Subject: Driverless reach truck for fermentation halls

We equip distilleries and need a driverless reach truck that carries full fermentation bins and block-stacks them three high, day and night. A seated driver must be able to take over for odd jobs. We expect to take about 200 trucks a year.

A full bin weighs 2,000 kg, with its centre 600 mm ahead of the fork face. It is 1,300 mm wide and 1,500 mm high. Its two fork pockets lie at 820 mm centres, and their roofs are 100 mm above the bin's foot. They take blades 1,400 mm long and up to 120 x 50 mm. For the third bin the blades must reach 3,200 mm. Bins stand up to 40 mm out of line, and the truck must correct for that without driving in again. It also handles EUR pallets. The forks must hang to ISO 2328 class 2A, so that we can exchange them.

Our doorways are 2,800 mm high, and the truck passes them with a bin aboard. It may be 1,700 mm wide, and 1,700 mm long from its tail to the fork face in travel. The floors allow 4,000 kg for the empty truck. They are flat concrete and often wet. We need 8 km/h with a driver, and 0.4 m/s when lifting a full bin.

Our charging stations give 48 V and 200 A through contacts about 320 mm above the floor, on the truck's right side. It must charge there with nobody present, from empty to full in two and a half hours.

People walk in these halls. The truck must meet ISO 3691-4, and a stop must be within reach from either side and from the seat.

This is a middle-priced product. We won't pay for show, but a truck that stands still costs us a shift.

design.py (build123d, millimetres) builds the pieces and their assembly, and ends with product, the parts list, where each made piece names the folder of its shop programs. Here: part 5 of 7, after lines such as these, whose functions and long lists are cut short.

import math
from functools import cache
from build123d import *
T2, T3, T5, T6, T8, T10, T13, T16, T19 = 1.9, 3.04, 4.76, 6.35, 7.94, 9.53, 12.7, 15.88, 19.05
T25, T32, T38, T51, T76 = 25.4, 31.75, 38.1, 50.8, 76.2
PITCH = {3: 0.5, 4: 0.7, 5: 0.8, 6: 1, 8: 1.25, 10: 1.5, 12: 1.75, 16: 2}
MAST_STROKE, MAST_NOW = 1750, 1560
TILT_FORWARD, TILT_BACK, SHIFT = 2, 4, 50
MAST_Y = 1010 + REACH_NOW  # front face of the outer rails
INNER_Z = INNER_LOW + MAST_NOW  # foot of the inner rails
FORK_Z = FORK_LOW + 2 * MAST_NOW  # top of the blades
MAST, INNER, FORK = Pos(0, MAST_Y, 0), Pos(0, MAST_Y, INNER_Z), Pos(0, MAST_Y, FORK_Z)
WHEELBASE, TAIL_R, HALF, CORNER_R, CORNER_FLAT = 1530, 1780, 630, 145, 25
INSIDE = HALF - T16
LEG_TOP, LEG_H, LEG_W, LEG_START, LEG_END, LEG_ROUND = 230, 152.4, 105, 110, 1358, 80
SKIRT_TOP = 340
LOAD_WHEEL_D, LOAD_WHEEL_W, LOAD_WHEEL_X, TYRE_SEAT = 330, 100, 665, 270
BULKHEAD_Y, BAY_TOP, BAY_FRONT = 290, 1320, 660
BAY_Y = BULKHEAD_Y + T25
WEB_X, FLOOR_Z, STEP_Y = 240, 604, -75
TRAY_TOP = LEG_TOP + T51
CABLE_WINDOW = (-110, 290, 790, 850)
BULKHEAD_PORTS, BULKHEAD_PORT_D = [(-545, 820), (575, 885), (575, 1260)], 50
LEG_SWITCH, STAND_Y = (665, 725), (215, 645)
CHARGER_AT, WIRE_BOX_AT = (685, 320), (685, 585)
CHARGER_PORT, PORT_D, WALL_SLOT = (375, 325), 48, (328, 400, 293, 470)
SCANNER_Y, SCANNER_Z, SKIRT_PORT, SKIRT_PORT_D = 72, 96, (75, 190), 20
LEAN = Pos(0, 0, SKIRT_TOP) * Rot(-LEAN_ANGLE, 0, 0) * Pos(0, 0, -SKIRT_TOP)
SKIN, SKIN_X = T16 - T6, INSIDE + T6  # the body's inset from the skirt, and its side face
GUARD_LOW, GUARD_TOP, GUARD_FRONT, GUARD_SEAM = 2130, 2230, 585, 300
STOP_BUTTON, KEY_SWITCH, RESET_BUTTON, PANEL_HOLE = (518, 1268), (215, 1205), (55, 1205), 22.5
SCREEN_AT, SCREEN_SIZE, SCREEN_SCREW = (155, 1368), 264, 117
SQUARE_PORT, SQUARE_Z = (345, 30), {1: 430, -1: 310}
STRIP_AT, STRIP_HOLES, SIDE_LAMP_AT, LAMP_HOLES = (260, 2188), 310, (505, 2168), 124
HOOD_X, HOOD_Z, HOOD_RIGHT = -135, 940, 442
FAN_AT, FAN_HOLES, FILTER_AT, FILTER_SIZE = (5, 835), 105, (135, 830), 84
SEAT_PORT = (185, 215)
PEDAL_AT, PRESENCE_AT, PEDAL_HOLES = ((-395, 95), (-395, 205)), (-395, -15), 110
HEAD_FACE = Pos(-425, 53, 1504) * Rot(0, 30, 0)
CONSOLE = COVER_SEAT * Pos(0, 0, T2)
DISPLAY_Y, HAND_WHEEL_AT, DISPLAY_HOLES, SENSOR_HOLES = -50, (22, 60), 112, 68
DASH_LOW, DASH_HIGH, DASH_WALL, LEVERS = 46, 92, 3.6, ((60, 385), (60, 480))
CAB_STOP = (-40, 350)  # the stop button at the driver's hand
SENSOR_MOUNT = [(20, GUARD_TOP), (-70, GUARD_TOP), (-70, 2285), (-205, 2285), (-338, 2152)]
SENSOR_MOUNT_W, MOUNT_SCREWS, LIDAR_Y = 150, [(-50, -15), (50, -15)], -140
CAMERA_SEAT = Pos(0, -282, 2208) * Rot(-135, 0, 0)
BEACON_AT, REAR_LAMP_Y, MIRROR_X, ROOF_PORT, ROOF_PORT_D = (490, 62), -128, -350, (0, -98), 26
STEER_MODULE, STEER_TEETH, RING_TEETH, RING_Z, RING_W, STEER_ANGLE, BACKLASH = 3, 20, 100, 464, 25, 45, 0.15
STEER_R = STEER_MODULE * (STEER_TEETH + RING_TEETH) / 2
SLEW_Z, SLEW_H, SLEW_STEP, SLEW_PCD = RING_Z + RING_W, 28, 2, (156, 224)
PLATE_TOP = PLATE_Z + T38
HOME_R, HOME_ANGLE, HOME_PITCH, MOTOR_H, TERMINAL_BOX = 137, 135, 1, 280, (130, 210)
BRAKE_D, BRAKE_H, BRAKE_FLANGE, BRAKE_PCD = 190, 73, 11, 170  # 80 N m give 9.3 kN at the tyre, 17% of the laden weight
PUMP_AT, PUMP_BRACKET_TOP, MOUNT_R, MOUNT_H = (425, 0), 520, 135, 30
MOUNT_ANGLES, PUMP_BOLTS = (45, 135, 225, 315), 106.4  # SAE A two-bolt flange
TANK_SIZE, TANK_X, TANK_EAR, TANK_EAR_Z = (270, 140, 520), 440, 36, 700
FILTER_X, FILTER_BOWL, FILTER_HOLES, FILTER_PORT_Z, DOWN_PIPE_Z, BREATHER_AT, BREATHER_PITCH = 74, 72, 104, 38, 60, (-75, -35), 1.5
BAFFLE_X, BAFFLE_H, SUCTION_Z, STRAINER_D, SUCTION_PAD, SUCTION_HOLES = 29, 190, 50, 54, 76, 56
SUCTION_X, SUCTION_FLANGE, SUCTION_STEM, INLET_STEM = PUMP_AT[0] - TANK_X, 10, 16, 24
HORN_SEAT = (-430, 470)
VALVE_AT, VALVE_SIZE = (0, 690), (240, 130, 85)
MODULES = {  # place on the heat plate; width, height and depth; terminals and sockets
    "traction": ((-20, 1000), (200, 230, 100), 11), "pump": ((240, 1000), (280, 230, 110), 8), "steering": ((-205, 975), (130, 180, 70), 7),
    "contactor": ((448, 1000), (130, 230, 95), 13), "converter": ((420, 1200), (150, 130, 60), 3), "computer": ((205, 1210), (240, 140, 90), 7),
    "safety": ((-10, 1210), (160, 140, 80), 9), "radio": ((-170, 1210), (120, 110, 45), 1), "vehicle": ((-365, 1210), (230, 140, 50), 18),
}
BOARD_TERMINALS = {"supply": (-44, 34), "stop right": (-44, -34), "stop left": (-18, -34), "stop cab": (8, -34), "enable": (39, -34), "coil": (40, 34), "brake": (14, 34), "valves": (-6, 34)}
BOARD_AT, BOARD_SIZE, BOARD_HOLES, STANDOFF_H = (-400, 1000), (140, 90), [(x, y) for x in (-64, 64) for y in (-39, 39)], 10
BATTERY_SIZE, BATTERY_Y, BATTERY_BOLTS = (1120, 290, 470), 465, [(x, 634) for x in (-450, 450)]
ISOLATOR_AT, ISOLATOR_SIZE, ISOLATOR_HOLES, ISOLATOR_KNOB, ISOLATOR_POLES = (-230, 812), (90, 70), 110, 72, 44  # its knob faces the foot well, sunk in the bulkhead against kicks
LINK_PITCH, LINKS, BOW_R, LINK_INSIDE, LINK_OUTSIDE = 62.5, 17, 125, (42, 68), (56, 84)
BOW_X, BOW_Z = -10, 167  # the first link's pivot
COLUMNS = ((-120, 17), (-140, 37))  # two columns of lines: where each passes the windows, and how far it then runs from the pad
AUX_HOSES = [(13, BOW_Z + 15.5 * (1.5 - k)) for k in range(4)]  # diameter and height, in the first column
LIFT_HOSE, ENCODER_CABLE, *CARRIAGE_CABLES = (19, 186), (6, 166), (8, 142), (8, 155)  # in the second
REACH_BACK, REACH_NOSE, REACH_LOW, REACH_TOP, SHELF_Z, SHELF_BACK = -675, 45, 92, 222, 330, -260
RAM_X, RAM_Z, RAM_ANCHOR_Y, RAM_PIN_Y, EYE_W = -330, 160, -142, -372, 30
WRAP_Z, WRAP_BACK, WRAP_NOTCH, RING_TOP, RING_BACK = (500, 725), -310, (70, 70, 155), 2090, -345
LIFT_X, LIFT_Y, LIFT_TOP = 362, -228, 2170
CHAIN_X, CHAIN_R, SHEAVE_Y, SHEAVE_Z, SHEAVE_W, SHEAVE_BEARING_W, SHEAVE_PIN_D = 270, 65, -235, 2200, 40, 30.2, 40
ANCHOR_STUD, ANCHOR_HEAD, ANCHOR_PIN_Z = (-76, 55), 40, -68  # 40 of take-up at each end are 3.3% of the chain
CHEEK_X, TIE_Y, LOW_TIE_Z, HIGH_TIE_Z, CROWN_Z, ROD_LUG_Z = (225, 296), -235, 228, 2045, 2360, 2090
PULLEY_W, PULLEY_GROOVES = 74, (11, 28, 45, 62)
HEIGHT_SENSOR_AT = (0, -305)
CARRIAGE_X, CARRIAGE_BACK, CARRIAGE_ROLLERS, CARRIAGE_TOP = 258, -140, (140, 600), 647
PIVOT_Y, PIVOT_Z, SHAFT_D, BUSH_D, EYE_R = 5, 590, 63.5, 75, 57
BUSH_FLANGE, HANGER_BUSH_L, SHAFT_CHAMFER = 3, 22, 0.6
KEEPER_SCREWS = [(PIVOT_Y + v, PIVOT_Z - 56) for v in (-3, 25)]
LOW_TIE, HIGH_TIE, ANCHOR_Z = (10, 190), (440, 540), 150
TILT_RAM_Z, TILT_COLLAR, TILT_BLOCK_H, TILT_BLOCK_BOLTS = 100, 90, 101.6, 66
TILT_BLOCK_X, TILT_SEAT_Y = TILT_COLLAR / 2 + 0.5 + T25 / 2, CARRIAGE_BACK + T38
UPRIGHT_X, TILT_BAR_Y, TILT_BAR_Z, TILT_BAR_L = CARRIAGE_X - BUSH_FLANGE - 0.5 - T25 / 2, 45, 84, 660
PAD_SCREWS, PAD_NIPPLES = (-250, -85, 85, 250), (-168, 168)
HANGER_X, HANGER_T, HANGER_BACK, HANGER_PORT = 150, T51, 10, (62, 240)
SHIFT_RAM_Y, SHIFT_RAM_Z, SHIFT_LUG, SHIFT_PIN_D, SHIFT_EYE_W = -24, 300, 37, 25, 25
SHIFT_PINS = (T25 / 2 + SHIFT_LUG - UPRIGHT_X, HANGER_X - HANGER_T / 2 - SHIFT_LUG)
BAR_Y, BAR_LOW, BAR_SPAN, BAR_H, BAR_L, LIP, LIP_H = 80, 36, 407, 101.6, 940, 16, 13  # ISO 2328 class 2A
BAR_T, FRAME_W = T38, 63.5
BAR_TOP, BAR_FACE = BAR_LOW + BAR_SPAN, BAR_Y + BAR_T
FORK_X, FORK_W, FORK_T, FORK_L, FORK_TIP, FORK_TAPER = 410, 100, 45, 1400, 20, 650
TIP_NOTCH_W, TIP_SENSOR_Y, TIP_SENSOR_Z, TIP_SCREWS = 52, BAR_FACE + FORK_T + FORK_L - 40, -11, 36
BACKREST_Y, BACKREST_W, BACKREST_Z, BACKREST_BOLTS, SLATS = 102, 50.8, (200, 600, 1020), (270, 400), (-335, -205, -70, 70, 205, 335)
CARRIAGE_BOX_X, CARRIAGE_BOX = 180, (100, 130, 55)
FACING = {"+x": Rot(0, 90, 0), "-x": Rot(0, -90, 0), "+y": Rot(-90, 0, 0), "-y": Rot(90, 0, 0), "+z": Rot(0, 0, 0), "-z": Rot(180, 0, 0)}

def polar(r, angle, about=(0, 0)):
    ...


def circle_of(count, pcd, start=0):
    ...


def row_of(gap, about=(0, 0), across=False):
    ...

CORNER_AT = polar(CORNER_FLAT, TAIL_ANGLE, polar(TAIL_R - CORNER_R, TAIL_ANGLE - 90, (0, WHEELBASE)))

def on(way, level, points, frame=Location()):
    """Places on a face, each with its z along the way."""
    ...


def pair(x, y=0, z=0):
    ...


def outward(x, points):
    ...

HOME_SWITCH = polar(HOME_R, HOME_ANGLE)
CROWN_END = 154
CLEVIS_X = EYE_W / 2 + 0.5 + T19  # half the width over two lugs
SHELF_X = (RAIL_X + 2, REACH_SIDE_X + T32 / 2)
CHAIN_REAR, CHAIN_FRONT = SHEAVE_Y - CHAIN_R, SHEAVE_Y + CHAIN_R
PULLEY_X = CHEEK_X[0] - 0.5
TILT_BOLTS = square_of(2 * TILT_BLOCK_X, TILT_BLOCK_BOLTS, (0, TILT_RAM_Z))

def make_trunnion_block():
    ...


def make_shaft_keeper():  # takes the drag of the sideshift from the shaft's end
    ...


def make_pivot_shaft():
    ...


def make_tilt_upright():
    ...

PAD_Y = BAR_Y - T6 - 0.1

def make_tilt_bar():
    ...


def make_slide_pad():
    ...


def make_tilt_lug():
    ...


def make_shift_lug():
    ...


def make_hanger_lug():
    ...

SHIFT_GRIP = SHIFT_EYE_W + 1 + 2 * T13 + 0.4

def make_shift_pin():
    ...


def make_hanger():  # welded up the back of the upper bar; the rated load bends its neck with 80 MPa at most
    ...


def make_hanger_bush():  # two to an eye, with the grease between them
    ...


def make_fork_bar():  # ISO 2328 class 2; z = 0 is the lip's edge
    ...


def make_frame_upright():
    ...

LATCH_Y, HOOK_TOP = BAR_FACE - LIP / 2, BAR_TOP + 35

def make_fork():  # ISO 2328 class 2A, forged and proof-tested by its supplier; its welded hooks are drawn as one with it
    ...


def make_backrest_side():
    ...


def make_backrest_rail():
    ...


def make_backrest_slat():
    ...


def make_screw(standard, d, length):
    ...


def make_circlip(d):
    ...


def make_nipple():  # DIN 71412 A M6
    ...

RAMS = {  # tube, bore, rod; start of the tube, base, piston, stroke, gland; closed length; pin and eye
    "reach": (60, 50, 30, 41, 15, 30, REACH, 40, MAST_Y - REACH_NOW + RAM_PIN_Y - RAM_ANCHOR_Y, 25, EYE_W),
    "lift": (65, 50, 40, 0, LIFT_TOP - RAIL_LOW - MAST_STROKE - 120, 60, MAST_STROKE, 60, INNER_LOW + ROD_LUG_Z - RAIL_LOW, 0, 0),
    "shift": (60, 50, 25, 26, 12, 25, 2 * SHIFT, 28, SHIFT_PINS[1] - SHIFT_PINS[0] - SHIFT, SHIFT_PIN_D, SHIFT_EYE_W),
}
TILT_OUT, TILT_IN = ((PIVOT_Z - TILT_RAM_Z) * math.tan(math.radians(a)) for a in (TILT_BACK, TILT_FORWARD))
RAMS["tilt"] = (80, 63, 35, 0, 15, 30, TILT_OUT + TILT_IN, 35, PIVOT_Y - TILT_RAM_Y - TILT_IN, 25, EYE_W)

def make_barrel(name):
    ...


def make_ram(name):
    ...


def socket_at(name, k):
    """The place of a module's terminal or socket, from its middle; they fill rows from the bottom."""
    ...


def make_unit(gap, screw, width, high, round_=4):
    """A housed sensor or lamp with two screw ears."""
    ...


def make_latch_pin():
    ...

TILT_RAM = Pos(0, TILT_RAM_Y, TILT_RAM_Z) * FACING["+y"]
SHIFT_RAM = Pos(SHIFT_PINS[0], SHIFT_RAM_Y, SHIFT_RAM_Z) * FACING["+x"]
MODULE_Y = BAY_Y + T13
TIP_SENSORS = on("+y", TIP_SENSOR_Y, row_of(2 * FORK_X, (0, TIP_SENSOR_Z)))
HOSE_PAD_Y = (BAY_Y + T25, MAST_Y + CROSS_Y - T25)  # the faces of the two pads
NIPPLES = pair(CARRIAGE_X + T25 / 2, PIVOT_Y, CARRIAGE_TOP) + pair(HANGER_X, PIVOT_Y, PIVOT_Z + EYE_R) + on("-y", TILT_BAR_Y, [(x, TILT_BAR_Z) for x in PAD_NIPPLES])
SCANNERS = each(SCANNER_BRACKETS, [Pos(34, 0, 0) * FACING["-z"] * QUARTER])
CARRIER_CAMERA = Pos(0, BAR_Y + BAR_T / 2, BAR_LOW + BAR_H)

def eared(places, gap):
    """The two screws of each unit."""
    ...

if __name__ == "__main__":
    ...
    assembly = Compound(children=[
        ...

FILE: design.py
        FORK * TILT_RAM * Pos(0, 0, TILT_IN) * make_ram("tilt"),  # Tilt ram-1
        *[FORK * at * make_trunnion_block() for at in pair(TILT_BLOCK_X, TILT_SEAT_Y + T51 / 2, TILT_RAM_Z)],  # Trunnion block
        *[FORK * at * make_screw("ISO4762", 12, 70) for at in on("+y", TILT_SEAT_Y + T51, TILT_BOLTS)],  # Tilt bolt
        *[FORK * at * make_shaft_keeper() for at in pair(CARRIAGE_X + T25 + T10 / 2)],  # Shaft keeper
        *[FORK * at * make_screw("ISO4762", 8, 20) for at in outward(CARRIAGE_X + T25 + T10, KEEPER_SCREWS)],  # Keeper screw
        *[FORK * at * make_tilt_upright() for at in pair(UPRIGHT_X)],  # Tilt upright
        FORK * Pos(0, TILT_BAR_Y, TILT_BAR_Z) * make_tilt_bar(),  # Tilt bar-1
        *[FORK * at * make_tilt_lug() for at in pair(CLEVIS_X - T19 / 2, PIVOT_Y, TILT_RAM_Z)],  # Tilt lug
        FORK * Pos(0, PIVOT_Y, PIVOT_Z) * FACING["+x"] * make_pivot_shaft(),  # Pivot shaft-1
        *[FORK * at * make_screw("ISO4026", 8, 12) for at in on("+z", PIVOT_Z + SHAFT_D / 2 + 12, row_of(2 * UPRIGHT_X, (0, PIVOT_Y)))],  # Shaft screw
        FORK * Pos(0, PAD_Y, TILT_BAR_Z) * FACING["+y"] * make_slide_pad(),  # Slide pad-1
        *[FORK * at * make_screw("ISO10642", 6, 20) for at in on("+y", PAD_Y + T6 - 0.28, [(x, TILT_BAR_Z) for x in PAD_SCREWS])],  # Pad screw
        *[FORK * at * make_shift_lug() for at in [Pos(SHIFT_PINS[0], SHIFT_RAM_Y, SHIFT_RAM_Z + k * (SHIFT_EYE_W + 1 + T13) / 2) for k in (-1, 1)]],  # Shift lug
        *[FORK * at * make_hanger_lug() for at in [Pos(SHIFT_PINS[1], SHIFT_RAM_Y, SHIFT_RAM_Z + k * (SHIFT_EYE_W + 1 + T13) / 2) for k in (-1, 1)]],  # Hanger lug
        *[FORK * at * make_shift_pin() for at in on("-z", SHIFT_RAM_Z + SHIFT_GRIP / 2 - 0.2, [(x, SHIFT_RAM_Y) for x in SHIFT_PINS])],  # Shift pin
        *[FORK * at * make_circlip(SHIFT_PIN_D) for at in on("-z", SHIFT_RAM_Z - SHIFT_GRIP / 2 - 0.2, [(x, SHIFT_RAM_Y) for x in SHIFT_PINS])],  # Shift pin clip
        FORK * SHIFT_RAM * make_barrel("shift"),  # Shift barrel-1
        FORK * SHIFT_RAM * Pos(0, 0, SHIFT) * make_ram("shift"),  # Shift ram-1
        *[FORK * at * make_hanger() for at in pair(HANGER_X)],  # Hanger
        *[FORK * at * make_hanger_bush() for x in (-HANGER_T / 2, HANGER_T / 2 - HANGER_BUSH_L) for at in outward(HANGER_X + x, [(PIVOT_Y, PIVOT_Z)])],  # Hanger bush
        *[FORK * at * make_nipple() for at in NIPPLES],  # Grease nipple
        *[FORK * at * make_fork_bar() for at in [Pos(0, BAR_Y, BAR_TOP), Pos(0, BAR_Y, BAR_LOW) * Rot(0, 180, 0)]],  # Fork bar
        *[FORK * at * make_frame_upright() for at in pair((BAR_L - FRAME_W) / 2, BAR_Y)],  # Frame upright
        *[FORK * at * make_fork() for at in pair(FORK_X)],  # Fork
        *[FORK * at * make_latch_pin() for at in pair(FORK_X, LATCH_Y, HOOK_TOP)],  # Fork latch
        *[FORK * at * make_unit(TIP_SCREWS, 4, 14, 14, 2) for at in TIP_SENSORS],  # Tip sensor
        *[FORK * at * make_screw("ISO4762", 4, 10) for at in eared(TIP_SENSORS, TIP_SCREWS)],  # Tip screw
        FORK * CARRIER_CAMERA * make_unit(128, 5, 30, 70),  # Carrier camera-1
        *[FORK * at * make_screw("ISO4762", 5, 12) for at in eared([CARRIER_CAMERA], 128)],  # Camera screw
        *[FORK * at * make_backrest_side() for at in pair((BAR_L + T13) / 2, BACKREST_Y)],  # Backrest side
        *[FORK * at * make_backrest_rail() for at in [Pos(0, BACKREST_Y, z) * Rot(0, 0, 90) * FACING["-y"] for z in (BACKREST_Z[1] + T13 / 2, BACKREST_Z[2] - T13 / 2)]],  # Backrest rail
        *[FORK * at * make_backrest_slat() for at in [Pos(x, BACKREST_Y, sum(BACKREST_Z[1:]) / 2) for x in SLATS]],  # Backrest slat
        *[FORK * at * make_screw("ISO4017", 12, 30) for at in outward(BAR_L / 2 + T13, [(BACKREST_Y - 6, z) for z in BACKREST_BOLTS])],  # Backrest bolt
    ])

    RED, BLACK = "#d8232a paint", "#17181a paint"
    X, Y, Z = [1, 0, 0], [0, 1, 0], [0, 0, 1]

    def copies(name, *numbers):
        return [f"{name}-{n}" for n in numbers]

    def first(count, name):
        return copies(name, *range(1, count + 1))

    def joined(kind, one, others):
        return [[one, other, kind] for other in others]

    def put(names, way=None, travel=3000):
        return {"put": names, "from": way, "travel": travel} if way else {"put": names}

    def made(folder, material, finish, **more):
        return {"folder": folder, "material": material, "finish": finish, **more}

    def bought(name, material, finish, grams, **more):
        return {"bought": name, "material": material, "finish": finish, "grams": grams, **more}

    def thread(d, start, end, male=False, pitch=None):
        return {"male": male, "d": d, "pitch": pitch or PITCH[d], "from": list(start), "to": list(end)}

    def hinge(name, parent, at, axis, **more):
        return {"name": name, "type": "hinge", "on": parent, "moves": more.pop("moves", name), "at": list(at), "axis": list(axis), **more}

    def slide(name, parent, moves, at, axis, low, high):
        return {"name": name, "type": "slide", "on": parent, "moves": moves, "at": list(at), "axis": axis, "range": [low, high]}

    def cable(d, finish, *way):
        """A cable or hose through corner points, which it rounds; a body's name holds for the points after it, a number is the radius at the next one."""
        points, body, radius, through = [], "chassis", 0, []
        for item in way:
            if isinstance(item, str):
                body = item
            elif isinstance(item, (int, float)):
                radius = item
            else:
                points.append((body, Vector(item), radius or 3.1 * d))
                radius = 0
        legs = [b[1] - a[1] for a, b in zip(points, points[1:])]
        for k, (body, at, radius) in enumerate(points):
            before, after = legs[max(k - 1, 0)].normalized(), legs[min(k, len(legs) - 1)].normalized()
            back = radius * math.tan(math.acos(min(before.dot(after), 1)) / 2)
            for p, heading in ((at - before * back, before), (at + after * back, after)):
                if not through or (p - Vector(through[-1][1])).length > 1:
                    through.append([body, [round(c, 1) for c in p], [round(c, 3) for c in heading]])
        return {"d": d, "finish": finish, "through": through}

    def socket(name, k=0):
        """A terminal in the electric bay; all of them face +y."""
        if name in BOARD_TERMINALS:
            u, v = BOARD_TERMINALS[name]
            return BOARD_AT[0] + u, MODULE_Y + STANDOFF_H + 1.6, BOARD_AT[1] - v
        (x, z), (_, _, depth), _ = MODULES[name]
        return x + socket_at(name, k)[0], MODULE_Y + depth, z + socket_at(name, k)[1]

    def lead(start, y, x, z):
        """From a terminal out to the depth y, and across the bay to (x, z)."""
        return start, (start[0], y, start[2]), (x, y, z)

    def link(d, finish, start, end, y):
        return cable(d, finish, *lead(start, y, end[0], end[2]), end)

    def bow(x, off, z):
        """Along the hose chain from x to x, that far from the pads; its straights shorten as the reach goes out."""
        middle = LINK_OUTSIDE[0] / 2
        span, radius = HOSE_PAD_Y[1] - HOSE_PAD_Y[0] - 2 * middle, BOW_R + middle - off
        out = BOW_X + radius + (LINKS * LINK_PITCH - span - (math.pi - 2) * BOW_R) / 2
        near, far = HOSE_PAD_Y[0] + off, HOSE_PAD_Y[1] - off
        return (x, near, z), radius, (out, near, z), "reach", radius, (out, far, z), (x, far, z)

    def across_reach(column, x, z, behind, beyond):
        """Down behind the bulkhead, through its window, the clamps and the chain, and out of the cross plate's window."""
        window, off = COLUMNS[column]
        return (x, behind, z), (window, behind, z), *bow(window, off, z), (window, MAST_Y + beyond, z)

    def over_pulley(x, end_z):
        rear, front, top = MAST_Y + CHAIN_REAR, MAST_Y + CHAIN_FRONT, INNER_Z + SHEAVE_Z + CHAIN_R
        return "inner", CHAIN_R, (x, rear, top), CHAIN_R, (x, front, top), "carriage", (x, front, end_z)

    def up_mast(lane):
        """A line rises inside the wrap band to the clamp on the ring plate."""
        return (lane, MAST_Y + RISER_Y, 800), (lane, MAST_Y + CHAIN_REAR, 1300)

    def cable_to_mast(start, y, k, z, lane):
        x = 25 + 12 * k
        return *lead(start, y, x + 25, WINDOW_Z + 16), (x + 25, 190, WINDOW_Z + 16), (x + 25, 190, 605), (x, 248, 585), *across_reach(1, x, z, 248, RISER_Y), (lane, MAST_Y + RISER_Y, z), *up_mast(lane)

    def hose_to_mast(k, z, lane):
        x, behind, beyond = 16 * k - 36, 272, RISER_Y - 15
        return (x, behind, VALVE_LOW), *across_reach(0, x, z, behind, beyond), (x, MAST_Y + beyond, z), (x, MAST_Y + beyond, 290 + 6 * k), (lane, MAST_Y + RISER_Y, 470 + 6 * k), *up_mast(lane)

    def up_pillar(angle, x, z):
        low, high = (LEAN * Pos(*polar(CORNER_R - T16 - 10, angle, CORNER_AT), h) for h in (z, 2180))
        return (x, 0, z), low.position, high.position

    POWER, RETURN, WIRE, HOSE, PHASE = "red rubber", "black rubber", "dark grey plastic", "black rubber", "orange rubber"
    WINDOW_Z, (LEFT_X, LEFT_Z), (RIGHT_X, LOW_Z), (_, HIGH_Z) = sum(CABLE_WINDOW[2:]) / 2, *BULKHEAD_PORTS
    BATTERY_TOP, VALVE_LOW, VALVE_TOP = TRAY_TOP + BATTERY_SIZE[2] + 30, VALVE_AT[1] - VALVE_SIZE[1] / 2, VALVE_AT[1] + VALVE_SIZE[1] / 2
    PORT_Z, PUMP_PORT_Z, TIE_HOLE_Z, DRIVE_BOX_Z = STOP_BUTTON[1], PUMP_BRACKET_TOP + MOUNT_H - 75, FORK_Z + TILT_RAM_Z + 50, PLATE_TOP + TERMINAL_BOX[1]
    STEER_X, ROOF_RUN, LAMP_X = STEER_R * math.cos(math.radians(STEER_ANGLE)), 2180, INSIDE - 30
    BOX_Y, BOX_X, PORT_Y, SHIFT_BACK = MAST_Y + CHAIN_FRONT, CARRIAGE_BOX_X - CARRIAGE_BOX[0] / 2, MAST_Y + HANGER_PORT[0], MAST_Y + SHIFT_RAM_Y - RAMS["shift"][0] / 2
    DISPLAY_BACK, SENSOR_BACK = ((CONSOLE * Pos(*at)).position for at in ((0, DISPLAY_Y, -22), (*HAND_WHEEL_AT, -32)))
    RISER_Y, BOX_TOP, ANCHOR_H = CHAIN_REAR + 40, FORK_Z + TILT_RAM_Z + CARRIAGE_BOX[1] / 2 - 15, ANCHOR_STUD[1] + ANCHOR_HEAD
    CABLE_LANES, RETURN_Z, INLET_Z = [PULLEY_X - groove for groove in PULLEY_GROOVES[1:]], SKIRT_TOP + TANK_SIZE[2] + FILTER_PORT_Z, SKIRT_TOP + SUCTION_Z
    POLE_IN, POLE_OUT = ((x, BAY_Y + ISOLATOR_SIZE[1], z) for x, z in row_of(ISOLATOR_POLES, ISOLATOR_AT, True))

    # Supply
    # 48 V: battery, 405 Ah, with its 630 A fuse -> 95 mm2 -> 630 A isolator, turned by hand from the foot well -> 800 A line contactor, fuses and minus busbar; lifting while driving takes 610 A. Charged by the side contacts, 200 A.
    # Behind the contactor, each with its plus and minus: pump inverter (650 A peak; fuse 500 A, 95 mm2), traction inverter (450 A peak; 315 A, 50 mm2), steering inverter (70 A peak; 50 A, 2 x 10 mm2).
    # Ahead of it: converter (fuse 20 A, 2 x 4 mm2) and key switch (10 A, 2 x 1.5 mm2), which wakes the converter. The battery's BMS reports to the vehicle controller.
    # Pre-charge: the key's 48 V go from the panel to each inverter's key input (1.5 mm2), and fill its DC link through a PTC, 2 A at most. The contactor closes when all three report 90% of the battery's voltage.
    # 24 V, 25 A: converter -> relay board, computer, safety controller, radio and vehicle controller, each output fused; each multicore carries 24 V, 0 V and data.
    # Traction motor, its encoder: traction inverter. Pump motor, its encoder: pump inverter. Steering motor, its encoder, home switch, hand wheel: steering inverter.
    # Stop circuit, two channels: each runs from an output of the safety controller through one contact of all three stop buttons to one force-guided relay. The safety controller reads back both channels,
    # both relays and the contactor, and restarts only on the reset button. The relays' contacts, in series, are the only supply of the contactor's coil (1 A), the brake (2.3 A) and all valve coils (3 A),
    # so a stop drops the inverters, applies the brake and shuts the lowering and seat valves. The traction inverter switches the brake's minus, the vehicle controller the valves'.
    # Valves, lift pressure (its drop on slack chains ends the lowering; over 2,100 kg it bars lift and reach), fan, horn, lamps, pedals, levers, seat switch, display, reach switches, draw-wire encoders, fork-tip, tilt and shift sensors: vehicle controller.
    # Lidar, cameras, screen, radio: computer. The three low scanners, reset button, the second channels of the traction and steering encoders: safety controller.
    CABLES = [
        # 48 V
        cable(18, POWER, (480, 505, BATTERY_TOP), (480, 505, 842), (480, 622, 842), (400, 622, 778), (POLE_IN[0], 622, 778), (POLE_IN[0], 480, POLE_IN[2]), POLE_IN),
        cable(18, POWER, *lead(POLE_OUT, 620, 300, POLE_OUT[2]), (socket("contactor", 1)[0], 620, socket("contactor", 1)[2]), socket("contactor", 1)),
        cable(18, RETURN, (395, 530, BATTERY_TOP), (395, 530, 825), (socket("contactor", 0)[0], 530, socket("contactor", 0)[2]), socket("contactor", 0)),
        link(18, POWER, socket("contactor", 3), socket("pump", 5), 500), link(18, RETURN, socket("contactor", 4), socket("pump", 6), 590),
        link(14, POWER, socket("contactor", 6), socket("traction", 4), 560), link(14, RETURN, socket("contactor", 7), socket("traction", 3), 580),
        link(14, WIRE, socket("contactor", 8), socket("steering", 2), 615), link(10, WIRE, socket("contactor", 5), socket("converter", 0), 480),
        *[cable(5, WIRE, *lead(socket("contactor", 10 + k), y, 400, z), *lead(key, y, key[0], z)[::-1])
          for k, (key, y, z) in enumerate(((socket("traction", 10), 470, 1090), (socket("pump", 7), 460, 1070), (socket("steering", 6), 480, 1050)))],
        cable(6, WIRE, (410, 492, BATTERY_TOP), (410, 492, 802), (380, 645, 802), (socket("vehicle", 17)[0], 645, socket("vehicle", 17)[2]), socket("vehicle", 17)),
        *[cable(13, finish, (CHARGER_AT[0] - 50, y, CHARGER_PORT[1]), (577, y, CHARGER_PORT[1]), (577, y, 850), (x, 500, 850), (x, 500, BATTERY_TOP)) for finish, y, x in ((POWER, 382, 455), (RETURN, 367, 425))],
        # motors, encoders and brake
        *[cable(14, PHASE, *lead(socket("traction", k), 480, x, WINDOW_Z + 5), (x, 109, WINDOW_Z + 5), (x, 109, DRIVE_BOX_Z)) for k, x in enumerate((-20, 0, 20))],
        *[cable(16, PHASE, *lead(socket("pump", k), 495, x, WINDOW_Z - 8), (x, 35, WINDOW_Z - 8)) for k, x in enumerate((215, 238, 261))],
        cable(6, WIRE, *lead(socket("pump", 3), 470, 250, WINDOW_Z + 14), (250, 35, WINDOW_Z + 14)),
        cable(12, PHASE, *lead(socket("steering", 1), 520, STEER_X, WINDOW_Z - 20), (STEER_X, STEER_X + 54, WINDOW_Z - 20)),
        cable(6, WIRE, *lead(socket("traction", 6), 505, -60, WINDOW_Z + 6), (-60, 80, WINDOW_Z + 6)),
        cable(6, WIRE, *lead(socket("traction", 5), 455, -45, WINDOW_Z + 20), (-45, 200, WINDOW_Z + 20), (-45, 150, 880), (-45, 84, 880)),
        cable(5, WIRE, *lead(socket("steering", 0), 440, -88, WINDOW_Z - 14), (-88, 180, WINDOW_Z - 14), (*HOME_SWITCH, 700), (*HOME_SWITCH, PLATE_TOP + 18)),
        # 24 V, CAN and Ethernet between the units
        link(8, WIRE, socket("converter", 1), socket("computer", 5), 450), link(7, WIRE, socket("computer", 0), socket("safety", 3), 445), link(6, WIRE, socket("computer", 1), socket("radio"), 460),
        link(8, WIRE, socket("safety", 0), socket("vehicle", 5), 440), link(6, WIRE, socket("vehicle", 4), socket("steering", 4), 425), link(6, WIRE, socket("safety", 1), socket("traction", 7), 455),
        link(6, WIRE, socket("traction", 8), socket("pump", 4), 465), link(7, WIRE, socket("converter", 2), socket("supply"), 620), link(6, WIRE, socket("safety", 6), socket("steering", 5), 490),
        # the stop circuit
        link(8, WIRE, socket("safety", 4), socket("enable"), 470), link(6, WIRE, socket("brake"), socket("traction", 9), 605), link(6, WIRE, socket("coil"), socket("contactor", 9), 635),
        *[cable(6, WIRE, socket(name), (socket(name)[0], STOP_BUTTON[0], socket(name)[2]), (s * 500, STOP_BUTTON[0], PORT_Z), (s * (SKIN_X - 32), STOP_BUTTON[0], PORT_Z)) for name, s in (("stop right", 1), ("stop left", -1))],
        cable(6, WIRE, socket("stop cab"), (socket("stop cab")[0], 505, socket("stop cab")[2]), (CAB_STOP[0] - 40, 460, 1300), (*CAB_STOP, 1308), (*CAB_STOP, BAY_TOP + DASH_LOW - 32)),
        cable(7, WIRE, *lead(socket("valves"), 570, -25, WINDOW_Z - 18), (-25, 245, WINDOW_Z - 18), (-25, 245, VALVE_TOP)),
        # motor bay and seat
        cable(10, WIRE, *lead(socket("vehicle", 3), 535, -72, WINDOW_Z - 14), (-72, 245, WINDOW_Z - 14), (-72, 245, VALVE_TOP)),
        cable(5, WIRE, *lead(socket("vehicle", 9), 548, -95, WINDOW_Z + 6), (-95, 240, WINDOW_Z + 6), (-118, 150, FAN_AT[1]), (-118, -200, FAN_AT[1]), (FAN_AT[0] - 60, -200, FAN_AT[1])),
        cable(5, WIRE, *lead(socket("vehicle", 10), 545, SEAT_PORT[0], WINDOW_Z + 18), (*SEAT_PORT, WINDOW_Z + 18), (*SEAT_PORT, HOOD_Z + T10)),
        *[cable(5, WIRE, socket("vehicle", 15 + k), (socket("vehicle", 15 + k)[0], 480 + 12 * k, socket("vehicle", 15 + k)[2]), (x - 60, y + 40, 1300), (x, y, 1305), (x, y, BAY_TOP + DASH_LOW - 32)) for k, (x, y) in enumerate(LEVERS)],
        # foot well and column
        *[cable(5, WIRE, *lead(socket("vehicle", k), 400 + 7 * k, LEFT_X + 6 * k - 6, LEFT_Z - 10), (LEFT_X + 6 * k - 6, 108, LEFT_Z - 10), (6 * k - 562, 108, 640), (6 * k - 562, 108, 560), (*at, 560), (*at, FLOOR_Z + T6)) for k, at in enumerate((*PEDAL_AT, PRESENCE_AT))],
        cable(5, WIRE, *lead(socket("vehicle", 6), 425, LEFT_X - 12, LEFT_Z), (LEFT_X - 12, 116, LEFT_Z), (-566, 116, HORN_SEAT[1]), (-566, 267, HORN_SEAT[1]), (HORN_SEAT[0] - 46, 267, HORN_SEAT[1])),
        *[cable(6, WIRE, *lead(start, y, LEFT_X + k, LEFT_Z + 10), (LEFT_X + k, 50, LEFT_Z + 10), (LEFT_X + k, 50, 1010), (k - 500, 32, 1110), (k - 440, 14, 1225), (k - 424, 14, 1290), (k - 424, 14, 1350), end - Plane(HEAD_FACE).z_dir * 30, end)
          for start, y, k, end in ((socket("vehicle", 7), 435, -4, DISPLAY_BACK), (socket("steering", 3), 445, 4, SENSOR_BACK))],
        # pillar and roof
        cable(6, WIRE, *lead(socket("contactor", 2), 455, RIGHT_X - 12, HIGH_Z - 8), (RIGHT_X - 12, 260, HIGH_Z - 8), (550, *KEY_SWITCH), (SKIN_X - 32, *KEY_SWITCH)),
        cable(6, WIRE, *lead(socket("safety", 7), 485, RIGHT_X - 4, HIGH_Z - 14), (RIGHT_X - 4, 150, HIGH_Z - 14), (550, *RESET_BUTTON), (SKIN_X - 32, *RESET_BUTTON)),
        cable(8, WIRE, *lead(socket("computer", 6), 470, RIGHT_X + 8, HIGH_Z + 12), (RIGHT_X + 8, 280, HIGH_Z + 12), (RIGHT_X + 8, SCREEN_AT[0] + 100, HIGH_Z + 14)),
        cable(8, WIRE, *lead(socket("computer", 3), 545, RIGHT_X - 8, LOW_Z + 8), *up_pillar(-42, RIGHT_X - 8, LOW_Z + 8), (ROOF_PORT[0] + 5, ROOF_PORT[1], ROOF_RUN), (5, ROOF_PORT[1], 2240), (0, LIDAR_Y, 2272), (0, LIDAR_Y, SENSOR_MOUNT[2][1] + T6)),
        cable(7, WIRE, *lead(socket("computer", 4), 555, RIGHT_X + 2, LOW_Z + 10), *up_pillar(-37, RIGHT_X + 2, LOW_Z + 10), (60, -85, ROOF_RUN - 10), (-5, ROOF_PORT[1], ROOF_RUN - 10), (-5, ROOF_PORT[1], 2257), (CAMERA_SEAT * Pos(-5, -95, 25)).position, (CAMERA_SEAT * Pos(-5, -65, 25)).position),
        cable(8, WIRE, *lead(socket("vehicle", 11), 610, RIGHT_X + 10, LOW_Z), *up_pillar(-32, RIGHT_X + 10, LOW_Z), (*BEACON_AT, ROOF_RUN), (*BEACON_AT, GUARD_TOP)),
        *[cable(4, WIRE, (BEACON_AT[0] + s * 6, BEACON_AT[1] + 4, GUARD_TOP), (BEACON_AT[0] + s * 6, BEACON_AT[1] + 4, STRIP_AT[1]), (s * LAMP_X, 130, STRIP_AT[1]), (s * LAMP_X, STRIP_AT[0] - 2.5, STRIP_AT[1]), (s * SKIN_X, STRIP_AT[0] - 2.5, STRIP_AT[1])) for s in (1, -1)],
        *[cable(4, WIRE, (s * SKIN_X, STRIP_AT[0] + 2.5, STRIP_AT[1]), (s * (LAMP_X + 5), STRIP_AT[0] + 2.5, STRIP_AT[1]), (s * (LAMP_X + 5), 535, STRIP_AT[1]), (s * (LAMP_X - 10), 535, SIDE_LAMP_AT[1] - 16), (s * (LAMP_X - 10), SIDE_LAMP_AT[0], SIDE_LAMP_AT[1] - 16), (s * (LAMP_X + 16), *SIDE_LAMP_AT), (s * SKIN_X, *SIDE_LAMP_AT)) for s in (1, -1)],
        cable(4, WIRE, (BEACON_AT[0], BEACON_AT[1] - 7, GUARD_TOP), (BEACON_AT[0], BEACON_AT[1] - 7, 2200), (90, REAR_LAMP_Y, 2200), (20, REAR_LAMP_Y, 2200)),
        # scanners and sensors on the legs
        cable(6, WIRE, *lead(socket("safety", 2), 565, RIGHT_X + 2, LOW_Z - 12), (RIGHT_X + 2, 130, LOW_Z - 12), (597, SKIRT_PORT[0], 800), (597, *SKIRT_PORT), (HALF + 34, SCANNER_Y, SKIRT_PORT[1]), (HALF + 34, SCANNER_Y, SCANNER_Z)),
        cable(6, WIRE, *lead(socket("safety", 5), 500, LEFT_X + 14, LEFT_Z), (LEFT_X + 14, 90, LEFT_Z), (-564, 90, 660), (-564, 90, 540), (-597, SKIRT_PORT[0], 400), (-597, *SKIRT_PORT), (-HALF - 34, SCANNER_Y, SKIRT_PORT[1]), (-HALF - 34, SCANNER_Y, SCANNER_Z)),
        cable(6, WIRE, *lead(socket("safety", 8), 495, 540, 1140), (RIGHT_X - 14, 495, LOW_Z - 4), (RIGHT_X - 14, 125, LOW_Z - 4), (597, 95, 800), (597, 95, 235), (SCANNERS[2].position.X, 95, 235), SCANNERS[2].position + (0, 0, 135), SCANNERS[2].position),
        *[cable(5, WIRE, *lead(socket("vehicle", k), 590 + k, s * 590, 800), (s * 590, y, 700), (s * 590, y, z), (s * 627, y, z), (s * 627, y + 60, 270), (s * 627, end[1] - 60, end[2]), (s * 627, *end[1:]), end)
          for k, s, y, z, end in ((12, 1, 375, 312, (LEG_SWITCH[0] - 22, LEG_SWITCH[1] - 12, 250)), (13, -1, SQUARE_PORT[0], SQUARE_Z[-1], (22 - LEG_SWITCH[0], LEG_SWITCH[1] - 12, 250)))],
        cable(5, WIRE, (LEG_SWITCH[0], LEG_SWITCH[1], LEG_TOP + 30), (LEG_SWITCH[0], LEG_SWITCH[1], 290), (WIRE_BOX_AT[0] - 12, 660, 290), (WIRE_BOX_AT[0] - 12, WIRE_BOX_AT[1] + 40, 290)),
        cable(1.5, "steel", (WIRE_BOX_AT[0] - 10, WIRE_BOX_AT[1] + 40, 335), "reach", (SHELF_X[1], MAST_Y + REACH_NOSE - 15, SHELF_Z + 10)),  # draw wires
        cable(1.5, "steel", "reach", (0, MAST_Y + HEIGHT_SENSOR_AT[1], RING_TOP + 84), "inner", (0, MAST_Y + SHEAVE_Y - 32, INNER_Z + CROWN_Z)),
        # up the mast
        *[cable(d, WIRE, *cable_to_mast(socket(*start), 510 + 50 * k, 2 - k, z, CABLE_LANES[k]), *over_pulley(CABLE_LANES[k], BOX_TOP)) for k, (start, (d, z)) in enumerate(zip((("computer", 2), ("vehicle", 14)), CARRIAGE_CABLES))],
        cable(ENCODER_CABLE[0], WIRE, *cable_to_mast(socket("vehicle", 8), 535, 0, ENCODER_CABLE[1], CABLE_LANES[2]), (CABLE_LANES[2], MAST_Y + CHAIN_REAR, RING_TOP + 50), (40, MAST_Y + CHAIN_REAR, RING_TOP + 50)),
        cable(6, WIRE, "carriage", (BOX_X, BOX_Y, FORK_Z + TILT_RAM_Z), "tilt barrel", (40, BOX_Y, FORK_Z + TILT_RAM_Z)),
        cable(7, WIRE, "carriage", (BOX_X, BOX_Y, TIE_HOLE_Z - 10), (98, BOX_Y, TIE_HOLE_Z - 10), (98, MAST_Y - 80, TIE_HOLE_Z - 10), (140, MAST_Y - 40, TIE_HOLE_Z + 60), "shift", (0, MAST_Y, TIE_HOLE_Z + 60), (0, MAST_Y + 45, TIE_HOLE_Z + 25), (0, MAST_Y + BAR_Y + 4, TIE_HOLE_Z + 25)),
        cable(6, WIRE, "carriage", (150, BOX_Y + 18, TIE_HOLE_Z), (150, BOX_Y + 18, TIE_HOLE_Z + 110), (0, MAST_Y - 130, TIE_HOLE_Z + 110), "tilt", (-15, SHIFT_BACK - 40, FORK_Z + SHIFT_RAM_Z), (-15, SHIFT_BACK, FORK_Z + SHIFT_RAM_Z)),
        *[cable(4, WIRE, "carriage", (BOX_X, BOX_Y + s * 6, TIE_HOLE_Z - 22), (100 + s * 6, BOX_Y + s * 6, TIE_HOLE_Z - 22), (100 + s * 6, MAST_Y - 132, TIE_HOLE_Z + 8), (100 + s * 6, MAST_Y - 80, TIE_HOLE_Z + 8), (40 + s * 20, MAST_Y - 50, TIE_HOLE_Z + 90), "shift", (s * 60, MAST_Y + 10, TIE_HOLE_Z + 80), (s * 85, PORT_Y, FORK_Z + HANGER_PORT[1]),
                (s * FORK_X, PORT_Y, FORK_Z + HANGER_PORT[1]), (s * FORK_X, PORT_Y, FORK_Z + TIP_SENSOR_Z), (s * FORK_X, MAST_Y + TIP_SENSOR_Y, FORK_Z + TIP_SENSOR_Z)) for s in (1, -1)],
        # oil: tank, pump, valves and back; the suction line is a rubber bellows of 32 bore, 1.1 m/s at the full 53 l/min
        cable(42, HOSE, (PUMP_AT[0], BULKHEAD_Y - TANK_SIZE[1] - SUCTION_FLANGE - SUCTION_STEM, INLET_Z), (PUMP_AT[0], INLET_STEM, INLET_Z)),
        cable(19, HOSE, (PUMP_AT[0], -64, PUMP_PORT_Z), (PUMP_AT[0], -140, PUMP_PORT_Z), (300, -140, PUMP_PORT_Z), (300, -140, 650), (212, -40, 650), (212, 245, 650), (102, 245, 650)),
        cable(19, HOSE, (102, 220, 690), (286, 220, 690), (286, 220, RETURN_Z), (TANK_X + FILTER_X - 50, 220, RETURN_Z)),
        cable(11, HOSE, (-95, 245, VALVE_LOW), (-95, 245, 227), (RAM_X, 245, 227), (RAM_X, -70, 227), (RAM_X, -70, RAM_Z + 30)),
        cable(11, HOSE, (-90, 268, VALVE_LOW), (-90, 268, 300), (-175, 268, 300), (-175, 268, RAM_Z), (-175, 545, RAM_Z), (RAM_X + 30, 545, RAM_Z)),
        cable(LIFT_HOSE[0], HOSE, (-15, 248, VALVE_LOW), *across_reach(1, -15, LIFT_HOSE[1], 248, LIFT_Y), (32.5 - LIFT_X, MAST_Y + LIFT_Y, LIFT_HOSE[1])),
        cable(16, "zinc steel", "reach", (LIFT_X - 32.5, MAST_Y + LIFT_Y, 150), (32.5 - LIFT_X, MAST_Y + LIFT_Y, 150)),
        *[cable(d, HOSE, *hose_to_mast(k, z, groove - PULLEY_X), *over_pulley(groove - PULLEY_X, BOX_TOP)) for k, (groove, (d, z)) in enumerate(zip(PULLEY_GROOVES, AUX_HOSES))],
        *[cable(10, HOSE, "carriage", (-BOX_X, y, FORK_Z + TILT_RAM_Z), "tilt barrel", (-40, y, FORK_Z + TILT_RAM_Z)) for y in (BOX_Y - 8, BOX_Y + 16)],
        *[cable(10, HOSE, "carriage", (k * 12 - 150, BOX_Y + 18, TIE_HOLE_Z), (k * 12 - 150, BOX_Y + 18, TIE_HOLE_Z + 90), (x + 70, MAST_Y - 135, TIE_HOLE_Z + 100), "tilt", (x, SHIFT_BACK - 45, FORK_Z + SHIFT_RAM_Z), (x, SHIFT_BACK, FORK_Z + SHIFT_RAM_Z)) for k, x in enumerate((-150, -42))],
        # the hose chain's links, drawn as their four corners
        *[cable(8, "black plastic", *bow(BOW_X + 12, off, BOW_Z + side * (LINK_OUTSIDE[1] / 2 - 4))) for off in (4, LINK_OUTSIDE[0] - 4) for side in (-1, 1)],
        # two BL 634 leaf chains, each drawn as two round strands
        *[cable(16, "blackened steel", "reach", (x, MAST_Y + CHAIN_REAR, RING_TOP + ANCHOR_H), *over_pulley(x, FORK_Z + ANCHOR_Z + T25 + ANCHOR_H)) for s in (1, -1) for x in (s * CHAIN_X - 8, s * CHAIN_X + 8)],
    ]

    PIVOT = (0, MAST_Y + PIVOT_Y, FORK_Z + PIVOT_Z)
    TILT_PIN = (0, MAST_Y + PIVOT_Y, FORK_Z + TILT_RAM_Z)
    LIFT_RANGE = (-MAST_NOW, MAST_STROKE - MAST_NOW)
    PULLEYS = {"right sheave": CHAIN_X, "left sheave": -CHAIN_X, "cable pulley": PULLEY_X, "hose pulley": -PULLEY_X}

    def hoist(travel):
        """The mast's travel, and the turn that chains and hoses give their pulleys."""
        return {"mast": travel, **{name: round(math.degrees(travel / CHAIN_R)) for name in PULLEYS}}

    product = {
        "name": "Driverless reach truck, 2 t",
        "yearly": 200,
        "pieces": {
            "Skirt": made("skirt", "structural steel S355", BLACK),
            "Leg plate": made("leg_plate", "structural steel S355", BLACK),
            "Leg side": made("leg_side", "structural steel S355", BLACK),
            "Leg cap": made("leg_cap", "structural steel S355", BLACK),
            "Leg tag": made("leg_tag", "mild steel S235", BLACK),
            "Reach channel": made("reach_channel", "structural steel S355", BLACK),
            "Fender": made("fender", "structural steel S355", BLACK),
            "Stub axle": made("stub_axle", "structural steel S355", "steel", threads=[thread(50, (0, 0, LOAD_WHEEL_X - HALF + 89), (0, 0, LOAD_WHEEL_X - HALF + 99), True, 1.5)]),
            "Bulkhead": made("bulkhead", "structural steel S355", BLACK),
            "Bay web": made("bay_web", "structural steel S355", BLACK),
            "Deck": made("deck", "mild steel S235", BLACK),
            "Battery tray": made("battery_tray", "mild steel S235", BLACK),
            "Hose tray": made("hose_tray", "mild steel S235", BLACK),
            "Hose pad": made("hose_pad", "mild steel S235", BLACK),
            "Hose saddle": made("hose_saddle", "acetal (POM)", "black plastic"),
            "Hose block": made("hose_block", "acetal (POM)", "black plastic"),
            "Hose cap": made("hose_cap", "acetal (POM)", "black plastic"),
            "Hose chain end": bought("end bracket of an energy chain, bought with it: 17 links of 62.5, 42 x 68 inside, R 125, snap-open crossbars, self-supporting on its side", "PA6", "black plastic", 170),
            "Hose chain screw": {"bought": "ISO4762 M6x70"},
            "Hose block screw": {"bought": "ISO4762 M6x70"},
            "Hose block washer": bought("large washer ISO 7093 for M6, 6.4 x 18 x 1.6", "steel", "zinc steel", 2.8),
            "Skirt screw": {"bought": "ISO7380 M6x12"},
            "Bay wall": made("bay_wall", "structural steel S355", BLACK),
            "Drive plate": made("drive_plate", "structural steel S355", BLACK),
            "Nip guard": made("nip_guard", "mild steel S235", BLACK),
            "Stabiliser lug": made("stabiliser_lug", "structural steel S355", BLACK),
            "Anchor lug": made("anchor_lug", "structural steel S355", BLACK),
            "Charger stand": made("charger_stand", "mild steel S235", BLACK),
            "Scanner bracket": made("scanner_bracket", "mild steel S235", BLACK),
            "Step riser": made("step_riser", "mild steel S235", BLACK),
            "Hood ledge": made("hood_ledge", "mild steel S235", BLACK),
            "Floor ledge": made("floor_ledge", "mild steel S235", BLACK),
            "Lid rest": made("lid_rest", "mild steel S235", BLACK),
            "Hood post": made("hood_post", "mild steel S235", "zinc steel"),
            "Post screw": {"bought": "ISO4762 M10x55"},
            "Pump bracket": made("pump_bracket", "mild steel S235", BLACK),
            "Pillar panel": made("pillar_panel", "mild steel S235", RED),
            "Left panel": made("left_panel", "mild steel S235", RED),
            "Rear wall": made("rear_wall", "mild steel S235", RED),
            "Guard band": made("guard_band", "mild steel S235", RED),
            "Guard front": made("guard_front", "mild steel S235", RED),
            "Roof plate": made("roof_plate", "mild steel S235", RED),
            "Roof bar": made("roof_bar", "structural steel S355", BLACK),
            "Post": made("post", "structural steel S355", BLACK),
            "Pillar liner": made("pillar_liner", "mild steel S235", BLACK),
            "Reach stop": made("reach_stop", "structural steel S355", BLACK),
            "Stop bolt": {"bought": "ISO4762 M10x35"},
            "Reach buffer": bought("rubber buffer 30 x 20 with M8 stud", "rubber", "black rubber", 30, threads=[thread(8, (0, 0, 0), (0, 0, -18), True)]),
            "Load hub": made("load_hub", "structural steel S355", BLACK),
            "Load tyre": bought("press-on polyurethane tyre 330 x 100 x 270 on a steel band", "polyurethane on steel", "#d9d2b4 plastic", 6500),
            "Hub cap": made("hub_cap", "mild steel S235", BLACK),
            "Cap screw": {"bought": "ISO7380 M6x12"},
            "Wheel bearing outer": bought("sealed ball bearing 6211-2RS, 55 x 100 x 21", "bearing steel", "ground steel", 350),
            "Wheel bearing inner": bought("sealed ball bearing 6211-2RS, 55 x 100 x 21", "bearing steel", "ground steel", 260),
            "Hub spacer": made("hub_spacer", "mild steel S235", "steel"),
            "Axle nut": bought("self-locking shaft nut GUK M50 x 1.5, with nylon ring", "steel", "zinc steel", 140, threads=[thread(50, (0, 0, 0), (0, 0, 11), pitch=1.5)]),
            "Stabiliser roller": bought("polyurethane wheel 100 x 50 with ball bearings and axle sleeve", "polyurethane on iron", "#d8b860 plastic", 900),
            "Stabiliser sleeve": bought("polyurethane wheel 100 x 50 with ball bearings and axle sleeve", "steel", "zinc steel", 150),
            "Stabiliser bolt": {"bought": "ISO4017 M12x90"},
            "Stabiliser nut": {"bought": "ISO4032 M12"},
            "Gear case": made("gear_case", "ductile iron", "dark grey paint"),
            "Case lid": made("case_lid", "structural steel S355", "dark grey paint"),
            "Case cover": made("case_cover", "mild steel S235", "dark grey paint"),
            "Lid screw": {"bought": "ISO4762 M8x40"},
            "Case screw": {"bought": "ISO4762 M6x22"},
            "Case dowel": {"bought": "ISO2338 6x20"},
            "Plug ring": bought("flat sealing ring DIN 7603 12 x 16 x 1.5, copper, for M12", "copper", "copper", 1),
            "Drain plug": {"bought": "ISO4017 M12x16"},
            "Fill plug": bought("breather plug M12, hexagon head", "brass", "brass", 28, threads=[thread(12, (0, 0, 0), (0, 0, -20), True)]),
            "Wheel shaft": made("wheel_shaft", "alloy steel 42CrMo4", "steel", threads=[thread(45, (0, 0, CROWN_END + 2), (0, 0, CROWN_END + 12), True, 1.5)]),
            "Drive hub": made("drive_hub", "structural steel S355", BLACK),
            "Drive tyre": bought("press-on polyurethane tyre 343 x 140 x 270 on a steel band", "polyurethane on steel", "#c98d5a plastic", 10000),
            "Wheel bolt": {"bought": "ISO4017 M12x35"},
            "Axle cup": bought("taper roller bearing 30210, 50 x 90 x 21.75", "bearing steel", "ground steel", 178),
            "Axle cone": bought("taper roller bearing 30210, 50 x 90 x 21.75", "bearing steel", "ground steel", 362),
            "Axle seal": bought("radial shaft seal 62 x 90 x 10, NBR", "rubber NBR", "black rubber", 45),
            "Cone spacer": made("cone_spacer", "steel C45", "steel"),
            "Axle shim": bought("shim pack DIN 988 50 x 62, rings of 0.1 to 0.5, chosen on assembly", "steel", "steel", 8),
            "Pinion shim": bought("shim pack DIN 988 40 x 50, rings of 0.1 to 0.5, chosen on assembly", "steel", "steel", 5),
            "Cup shim": bought("shim pack DIN 988 45 x 55, rings of 0.1 to 0.5, chosen on assembly", "steel", "steel", 6),
            "Crown wheel": bought("spiral bevel gearbox set 6:36, case-hardened and lapped, wheel with an involute spline bore, module 1, 47 teeth, 20 degrees", "steel", "ground steel", 3900),
            "Bevel pinion": bought("spiral bevel gearbox set 6:36, case-hardened and lapped, wheel with an involute spline bore, module 1, 47 teeth, 20 degrees", "steel", "ground steel", 1800),
            "Crown nut": bought("self-locking shaft nut GUK M45 x 1.5, with nylon ring", "steel", "zinc steel", 120, threads=[thread(45, (0, 0, 0), (0, 0, 10), pitch=1.5)]),
            "Lower cup": bought("taper roller bearing 32008, 40 x 68 x 19", "bearing steel", "ground steel", 90),
            "Lower cone": bought("taper roller bearing 32008, 40 x 68 x 19", "bearing steel", "ground steel", 180),
            "Upper cup": bought("taper roller bearing 32006, 30 x 55 x 17", "bearing steel", "ground steel", 55),
            "Upper cone": bought("taper roller bearing 32006, 30 x 55 x 17", "bearing steel", "ground steel", 115),
            "Helical wheel": made("helical_wheel", "case-hardening steel 16MnCr5", "steel"),
            "Motor pinion": made("motor_pinion", "case-hardening steel 16MnCr5", "steel"),
            "Ring gear": made("ring_gear", "alloy steel 42CrMo4", "steel"),
            "Steering pinion": made("steering_pinion", "case-hardening steel 16MnCr5", "steel"),
            "Home target": {"bought": "ISO4762 M6x12"},
            "Pinion clip": bought("shaft circlip DIN 471 24 x 1.2", "spring steel", "blackened steel", 2, flexible=True),
            "Slewing outer ring": bought("sealed four-point slewing ball bearing 130 x 250 x 30", "bearing steel", "ground steel", 4300, threads=[thread(10, (*p, SLEW_STEP + SLEW_H), (*p, SLEW_STEP)) for p in circle_of(8, SLEW_PCD[1], 22.5)]),
            "Slewing inner ring": bought("sealed four-point slewing ball bearing 130 x 250 x 30", "bearing steel", "ground steel", 3000),
            "Slewing bolt": {"bought": "ISO4762 M10x70"},
            "Traction motor": bought("AC traction motor 48 V 7 kW, 2800 rpm, with encoder bearing and temperature sensor", "steel", BLACK, 29000),
            "Traction shield": bought("AC traction motor 48 V 7 kW, 2800 rpm, with encoder bearing and temperature sensor", "aluminium", "aluminium", 3000, threads=[thread(8, (*p, 60), (*p, 42)) for p in circle_of(3, BRAKE_PCD)]),

            "Traction rotor": bought("AC traction motor 48 V 7 kW, 2800 rpm, with encoder bearing and temperature sensor", "steel", "steel", 14500),
            "Ring bolt": {"bought": "ISO4762 M10x60"},
            "Motor bolt": {"bought": "ISO4762 M10x70"},
            "Input seal": bought("radial shaft seal 62 x 90 x 10, FKM", "rubber FKM", "black rubber", 50),
            "Seal sleeve": made("seal_sleeve", "steel C45", "ground steel"),
            "Brake": bought("spring-applied brake 80 N m, 24 V 55 W, bore 30, 190 x 73, with steel flange", "steel", "zinc steel", 9400),
            "Brake flange": bought("spring-applied brake 80 N m, 24 V 55 W, bore 30, 190 x 73, with steel flange", "steel", "steel", 2100),
            "Brake disc": bought("spring-applied brake 80 N m, 24 V 55 W, bore 30, 190 x 73, with steel flange", "steel", "steel", 900),
            "Brake screw": {"bought": "ISO4762 M8x100"},
            "Steering motor": bought("steering gear motor 48 V 0.6 kW, planetary 40:1, with encoder", "steel", "aluminium", 9500),
            "Steering shaft": bought("steering gear motor 48 V 0.6 kW, planetary 40:1, with encoder", "steel", "steel", 900),
            "Steering screw": {"bought": "ISO4762 M8x30"},
            "Home switch": bought("inductive proximity sensor M12 x 1, 24 V, range 4 mm", "steel", "nickel", 45, threads=[thread(12, (0, 0, 0), (0, 0, -T38), True, HOME_PITCH)]),
            "Pump mount": bought("rubber isolator 40 x 30, M8 stud and M8 thread", "rubber", "black rubber", 70, threads=[thread(8, (0, 0, 0), (0, 0, -10), True), thread(8, (0, 0, MOUNT_H), (0, 0, MOUNT_H - 12))]),
            "Pump motor": bought("AC pump motor 48 V 20 kW (15% duty), SAE A flange, with encoder", "steel", BLACK, 64000, threads=[thread(10, (*p, 0), (*p, 22)) for p in row_of(PUMP_BOLTS)]),
            "Pump shield": bought("AC pump motor 48 V 20 kW (15% duty), SAE A flange, with encoder", "aluminium", "aluminium", 4000),
            "Gear pump": bought("hydraulic gear pump 23 cm3, 210 bar, SAE A, rear inlet with an elbow of 32 bore", "aluminium", "aluminium", 4200),
            "Pump bolt": {"bought": "ISO4762 M10x30"},
            "Mount screw": {"bought": "ISO4762 M8x20"},
            "Oil tank": made("oil_tank", "mild steel S235", BLACK),
            "Tank floor": made("tank_floor", "mild steel S235", BLACK),
            "Tank top": made("tank_top", "mild steel S235", BLACK),
            "Tank back": made("tank_back", "mild steel S235", BLACK),
            "Tank baffle": made("tank_baffle", "mild steel S235", "steel"),
            "Suction pad": made("suction_pad", "mild steel S235", "steel"),
            "Return filter": bought("flanged tank-top return filter 60 l/min with O-ring, bowl 72, down pipe 34", "aluminium", "aluminium", 1500),
            "Filter screw": {"bought": "ISO4762 M6x16"},
            "Breather": bought("filler breather cap M22 x 1.5 with dipstick", "PA6", "red plastic", 60, threads=[thread(22, (0, 0, 0), (0, 0, -12), True, BREATHER_PITCH)]),
            "Suction fitting": bought("flanged suction strainer 60 l/min, 54 x 100, with O-ring and a hose stem of 32 bore", "steel", "zinc steel", 750),
            "Suction screw": {"bought": "ISO4762 M6x25"},
            "Tank screw": {"bought": "ISO4762 M6x16"},
            "Valve block": bought("proportional valve block, 4 sections, 24 V, with relief at 150 bar, port relief at 60 bar on the reach cylinder's push side, seat valves and pressure sensor", "steel", "zinc steel", 11000),
            "Valve screw": {"bought": "ISO4762 M6x20"},
            "Horn": bought("horn 24 V", "steel", "black plastic", 250),
            "Horn screw": {"bought": "ISO4762 M6x16"},
            "Heat plate": made("heat_plate", "aluminium 6061-T6", "aluminium"),
            "Heat plate screw": {"bought": "ISO4762 M8x30"},
            "Traction inverter": bought("AC motor inverter 48 V 450 A, CAN, pre-charged from its key input", "aluminium", "dark grey plastic", 3800),
            "Pump inverter": bought("AC motor inverter 48 V 650 A, CAN, pre-charged from its key input", "aluminium", "dark grey plastic", 6000),
            "Steering inverter": bought("steering inverter 48 V 70 A, CAN, two channels, pre-charged from its key input", "aluminium", "dark grey plastic", 1300),
            "Line contactor": bought("line contactor 48 V 800 A, 24 V coil, mirror contact, on a panel with minus busbar, key-line terminals and fuses of 500, 315, 50, 20 and 10 A", "aluminium", "dark grey plastic", 4200),
            "Converter": bought("isolated converter 48 V to 24 V 25 A, fused", "aluminium", "dark grey plastic", 1200),
            "Computer": bought("fanless navigation computer 24 V 60 W, Ethernet and CAN", "aluminium", "dark grey plastic", 2400),
            "Safety controller": bought("safety controller 24 V, two channels", "aluminium", "dark grey plastic", 600),
            "Radio": bought("Wi-Fi client 24 V", "aluminium", "dark grey plastic", 350),
            "Vehicle controller": bought("vehicle controller with low-side valve drivers 24 V, CAN", "aluminium", "dark grey plastic", 800),
            "Module screw": {"bought": "ISO4762 M6x16"},
            "Standoff": bought("hexagon standoff M3 x 10, male and female", "brass", "brass", 2, threads=[thread(3, (0, 0, 0), (0, 0, -6), True), thread(3, (0, 0, STANDOFF_H), (0, 0, STANDOFF_H - 7))]),
            "Relay board": made("relay_board", "FR4", "green plastic"),
            "Board screw": {"bought": "ISO4762 M3x6"},
            "Battery": bought("lithium iron phosphate battery 48 V 405 Ah in a steel case, with 630 A fuse, BMS protection, charge contactor and thermistors", "steel", "dark grey paint", 290000),
            "Battery bolt": {"bought": "ISO4017 M12x30"},
            "Isolator": bought("rotary battery isolator switch 48 V 630 A, lockable, for mounting behind a wall", "PA6", "red plastic", 900),
            "Isolator screw": {"bought": "ISO4762 M6x16"},
            "Front cover": made("front_cover", "mild steel S235", BLACK),
            "Front hatch": made("front_hatch", "mild steel S235", BLACK),
            "Hatch lip": made("hatch_lip", "mild steel S235", BLACK),
            "Cover screw": {"bought": "ISO7380 M8x16"},
            "Dashboard": made("dashboard", "ABS", "#1c1c1e plastic"),
            "Dash screw": {"bought": "ISO7380 M5x12"},
            "Lever": bought("Hall joystick for a 22 mm hole, 24 V", "PA6", "black plastic", 140, threads=[thread(22, (0, 0, 0), (0, 0, -20), True, 1.5)]),
            "Lever nut": bought("slotted round panel nut M22x1.5, 28 wide, 3.5 thick, brass", "brass", "brass", 6, threads=[thread(22, (0, 0, 0), (0, 0, 3.5), pitch=1.5)]),
            "Stop button": bought("emergency stop button 22 mm, two NC contacts", "PA6", "yellow plastic", 50, threads=[thread(22, (0, 0, 0), (0, 0, -20), True, 1.5)]),
            "Stop mushroom": bought("emergency stop button 22 mm, two NC contacts", "PA6", "red plastic", 15),
            "Panel grommet": bought("rubber grommet for a 48 mm hole, 6 mm panel", "rubber", "black rubber", 8),
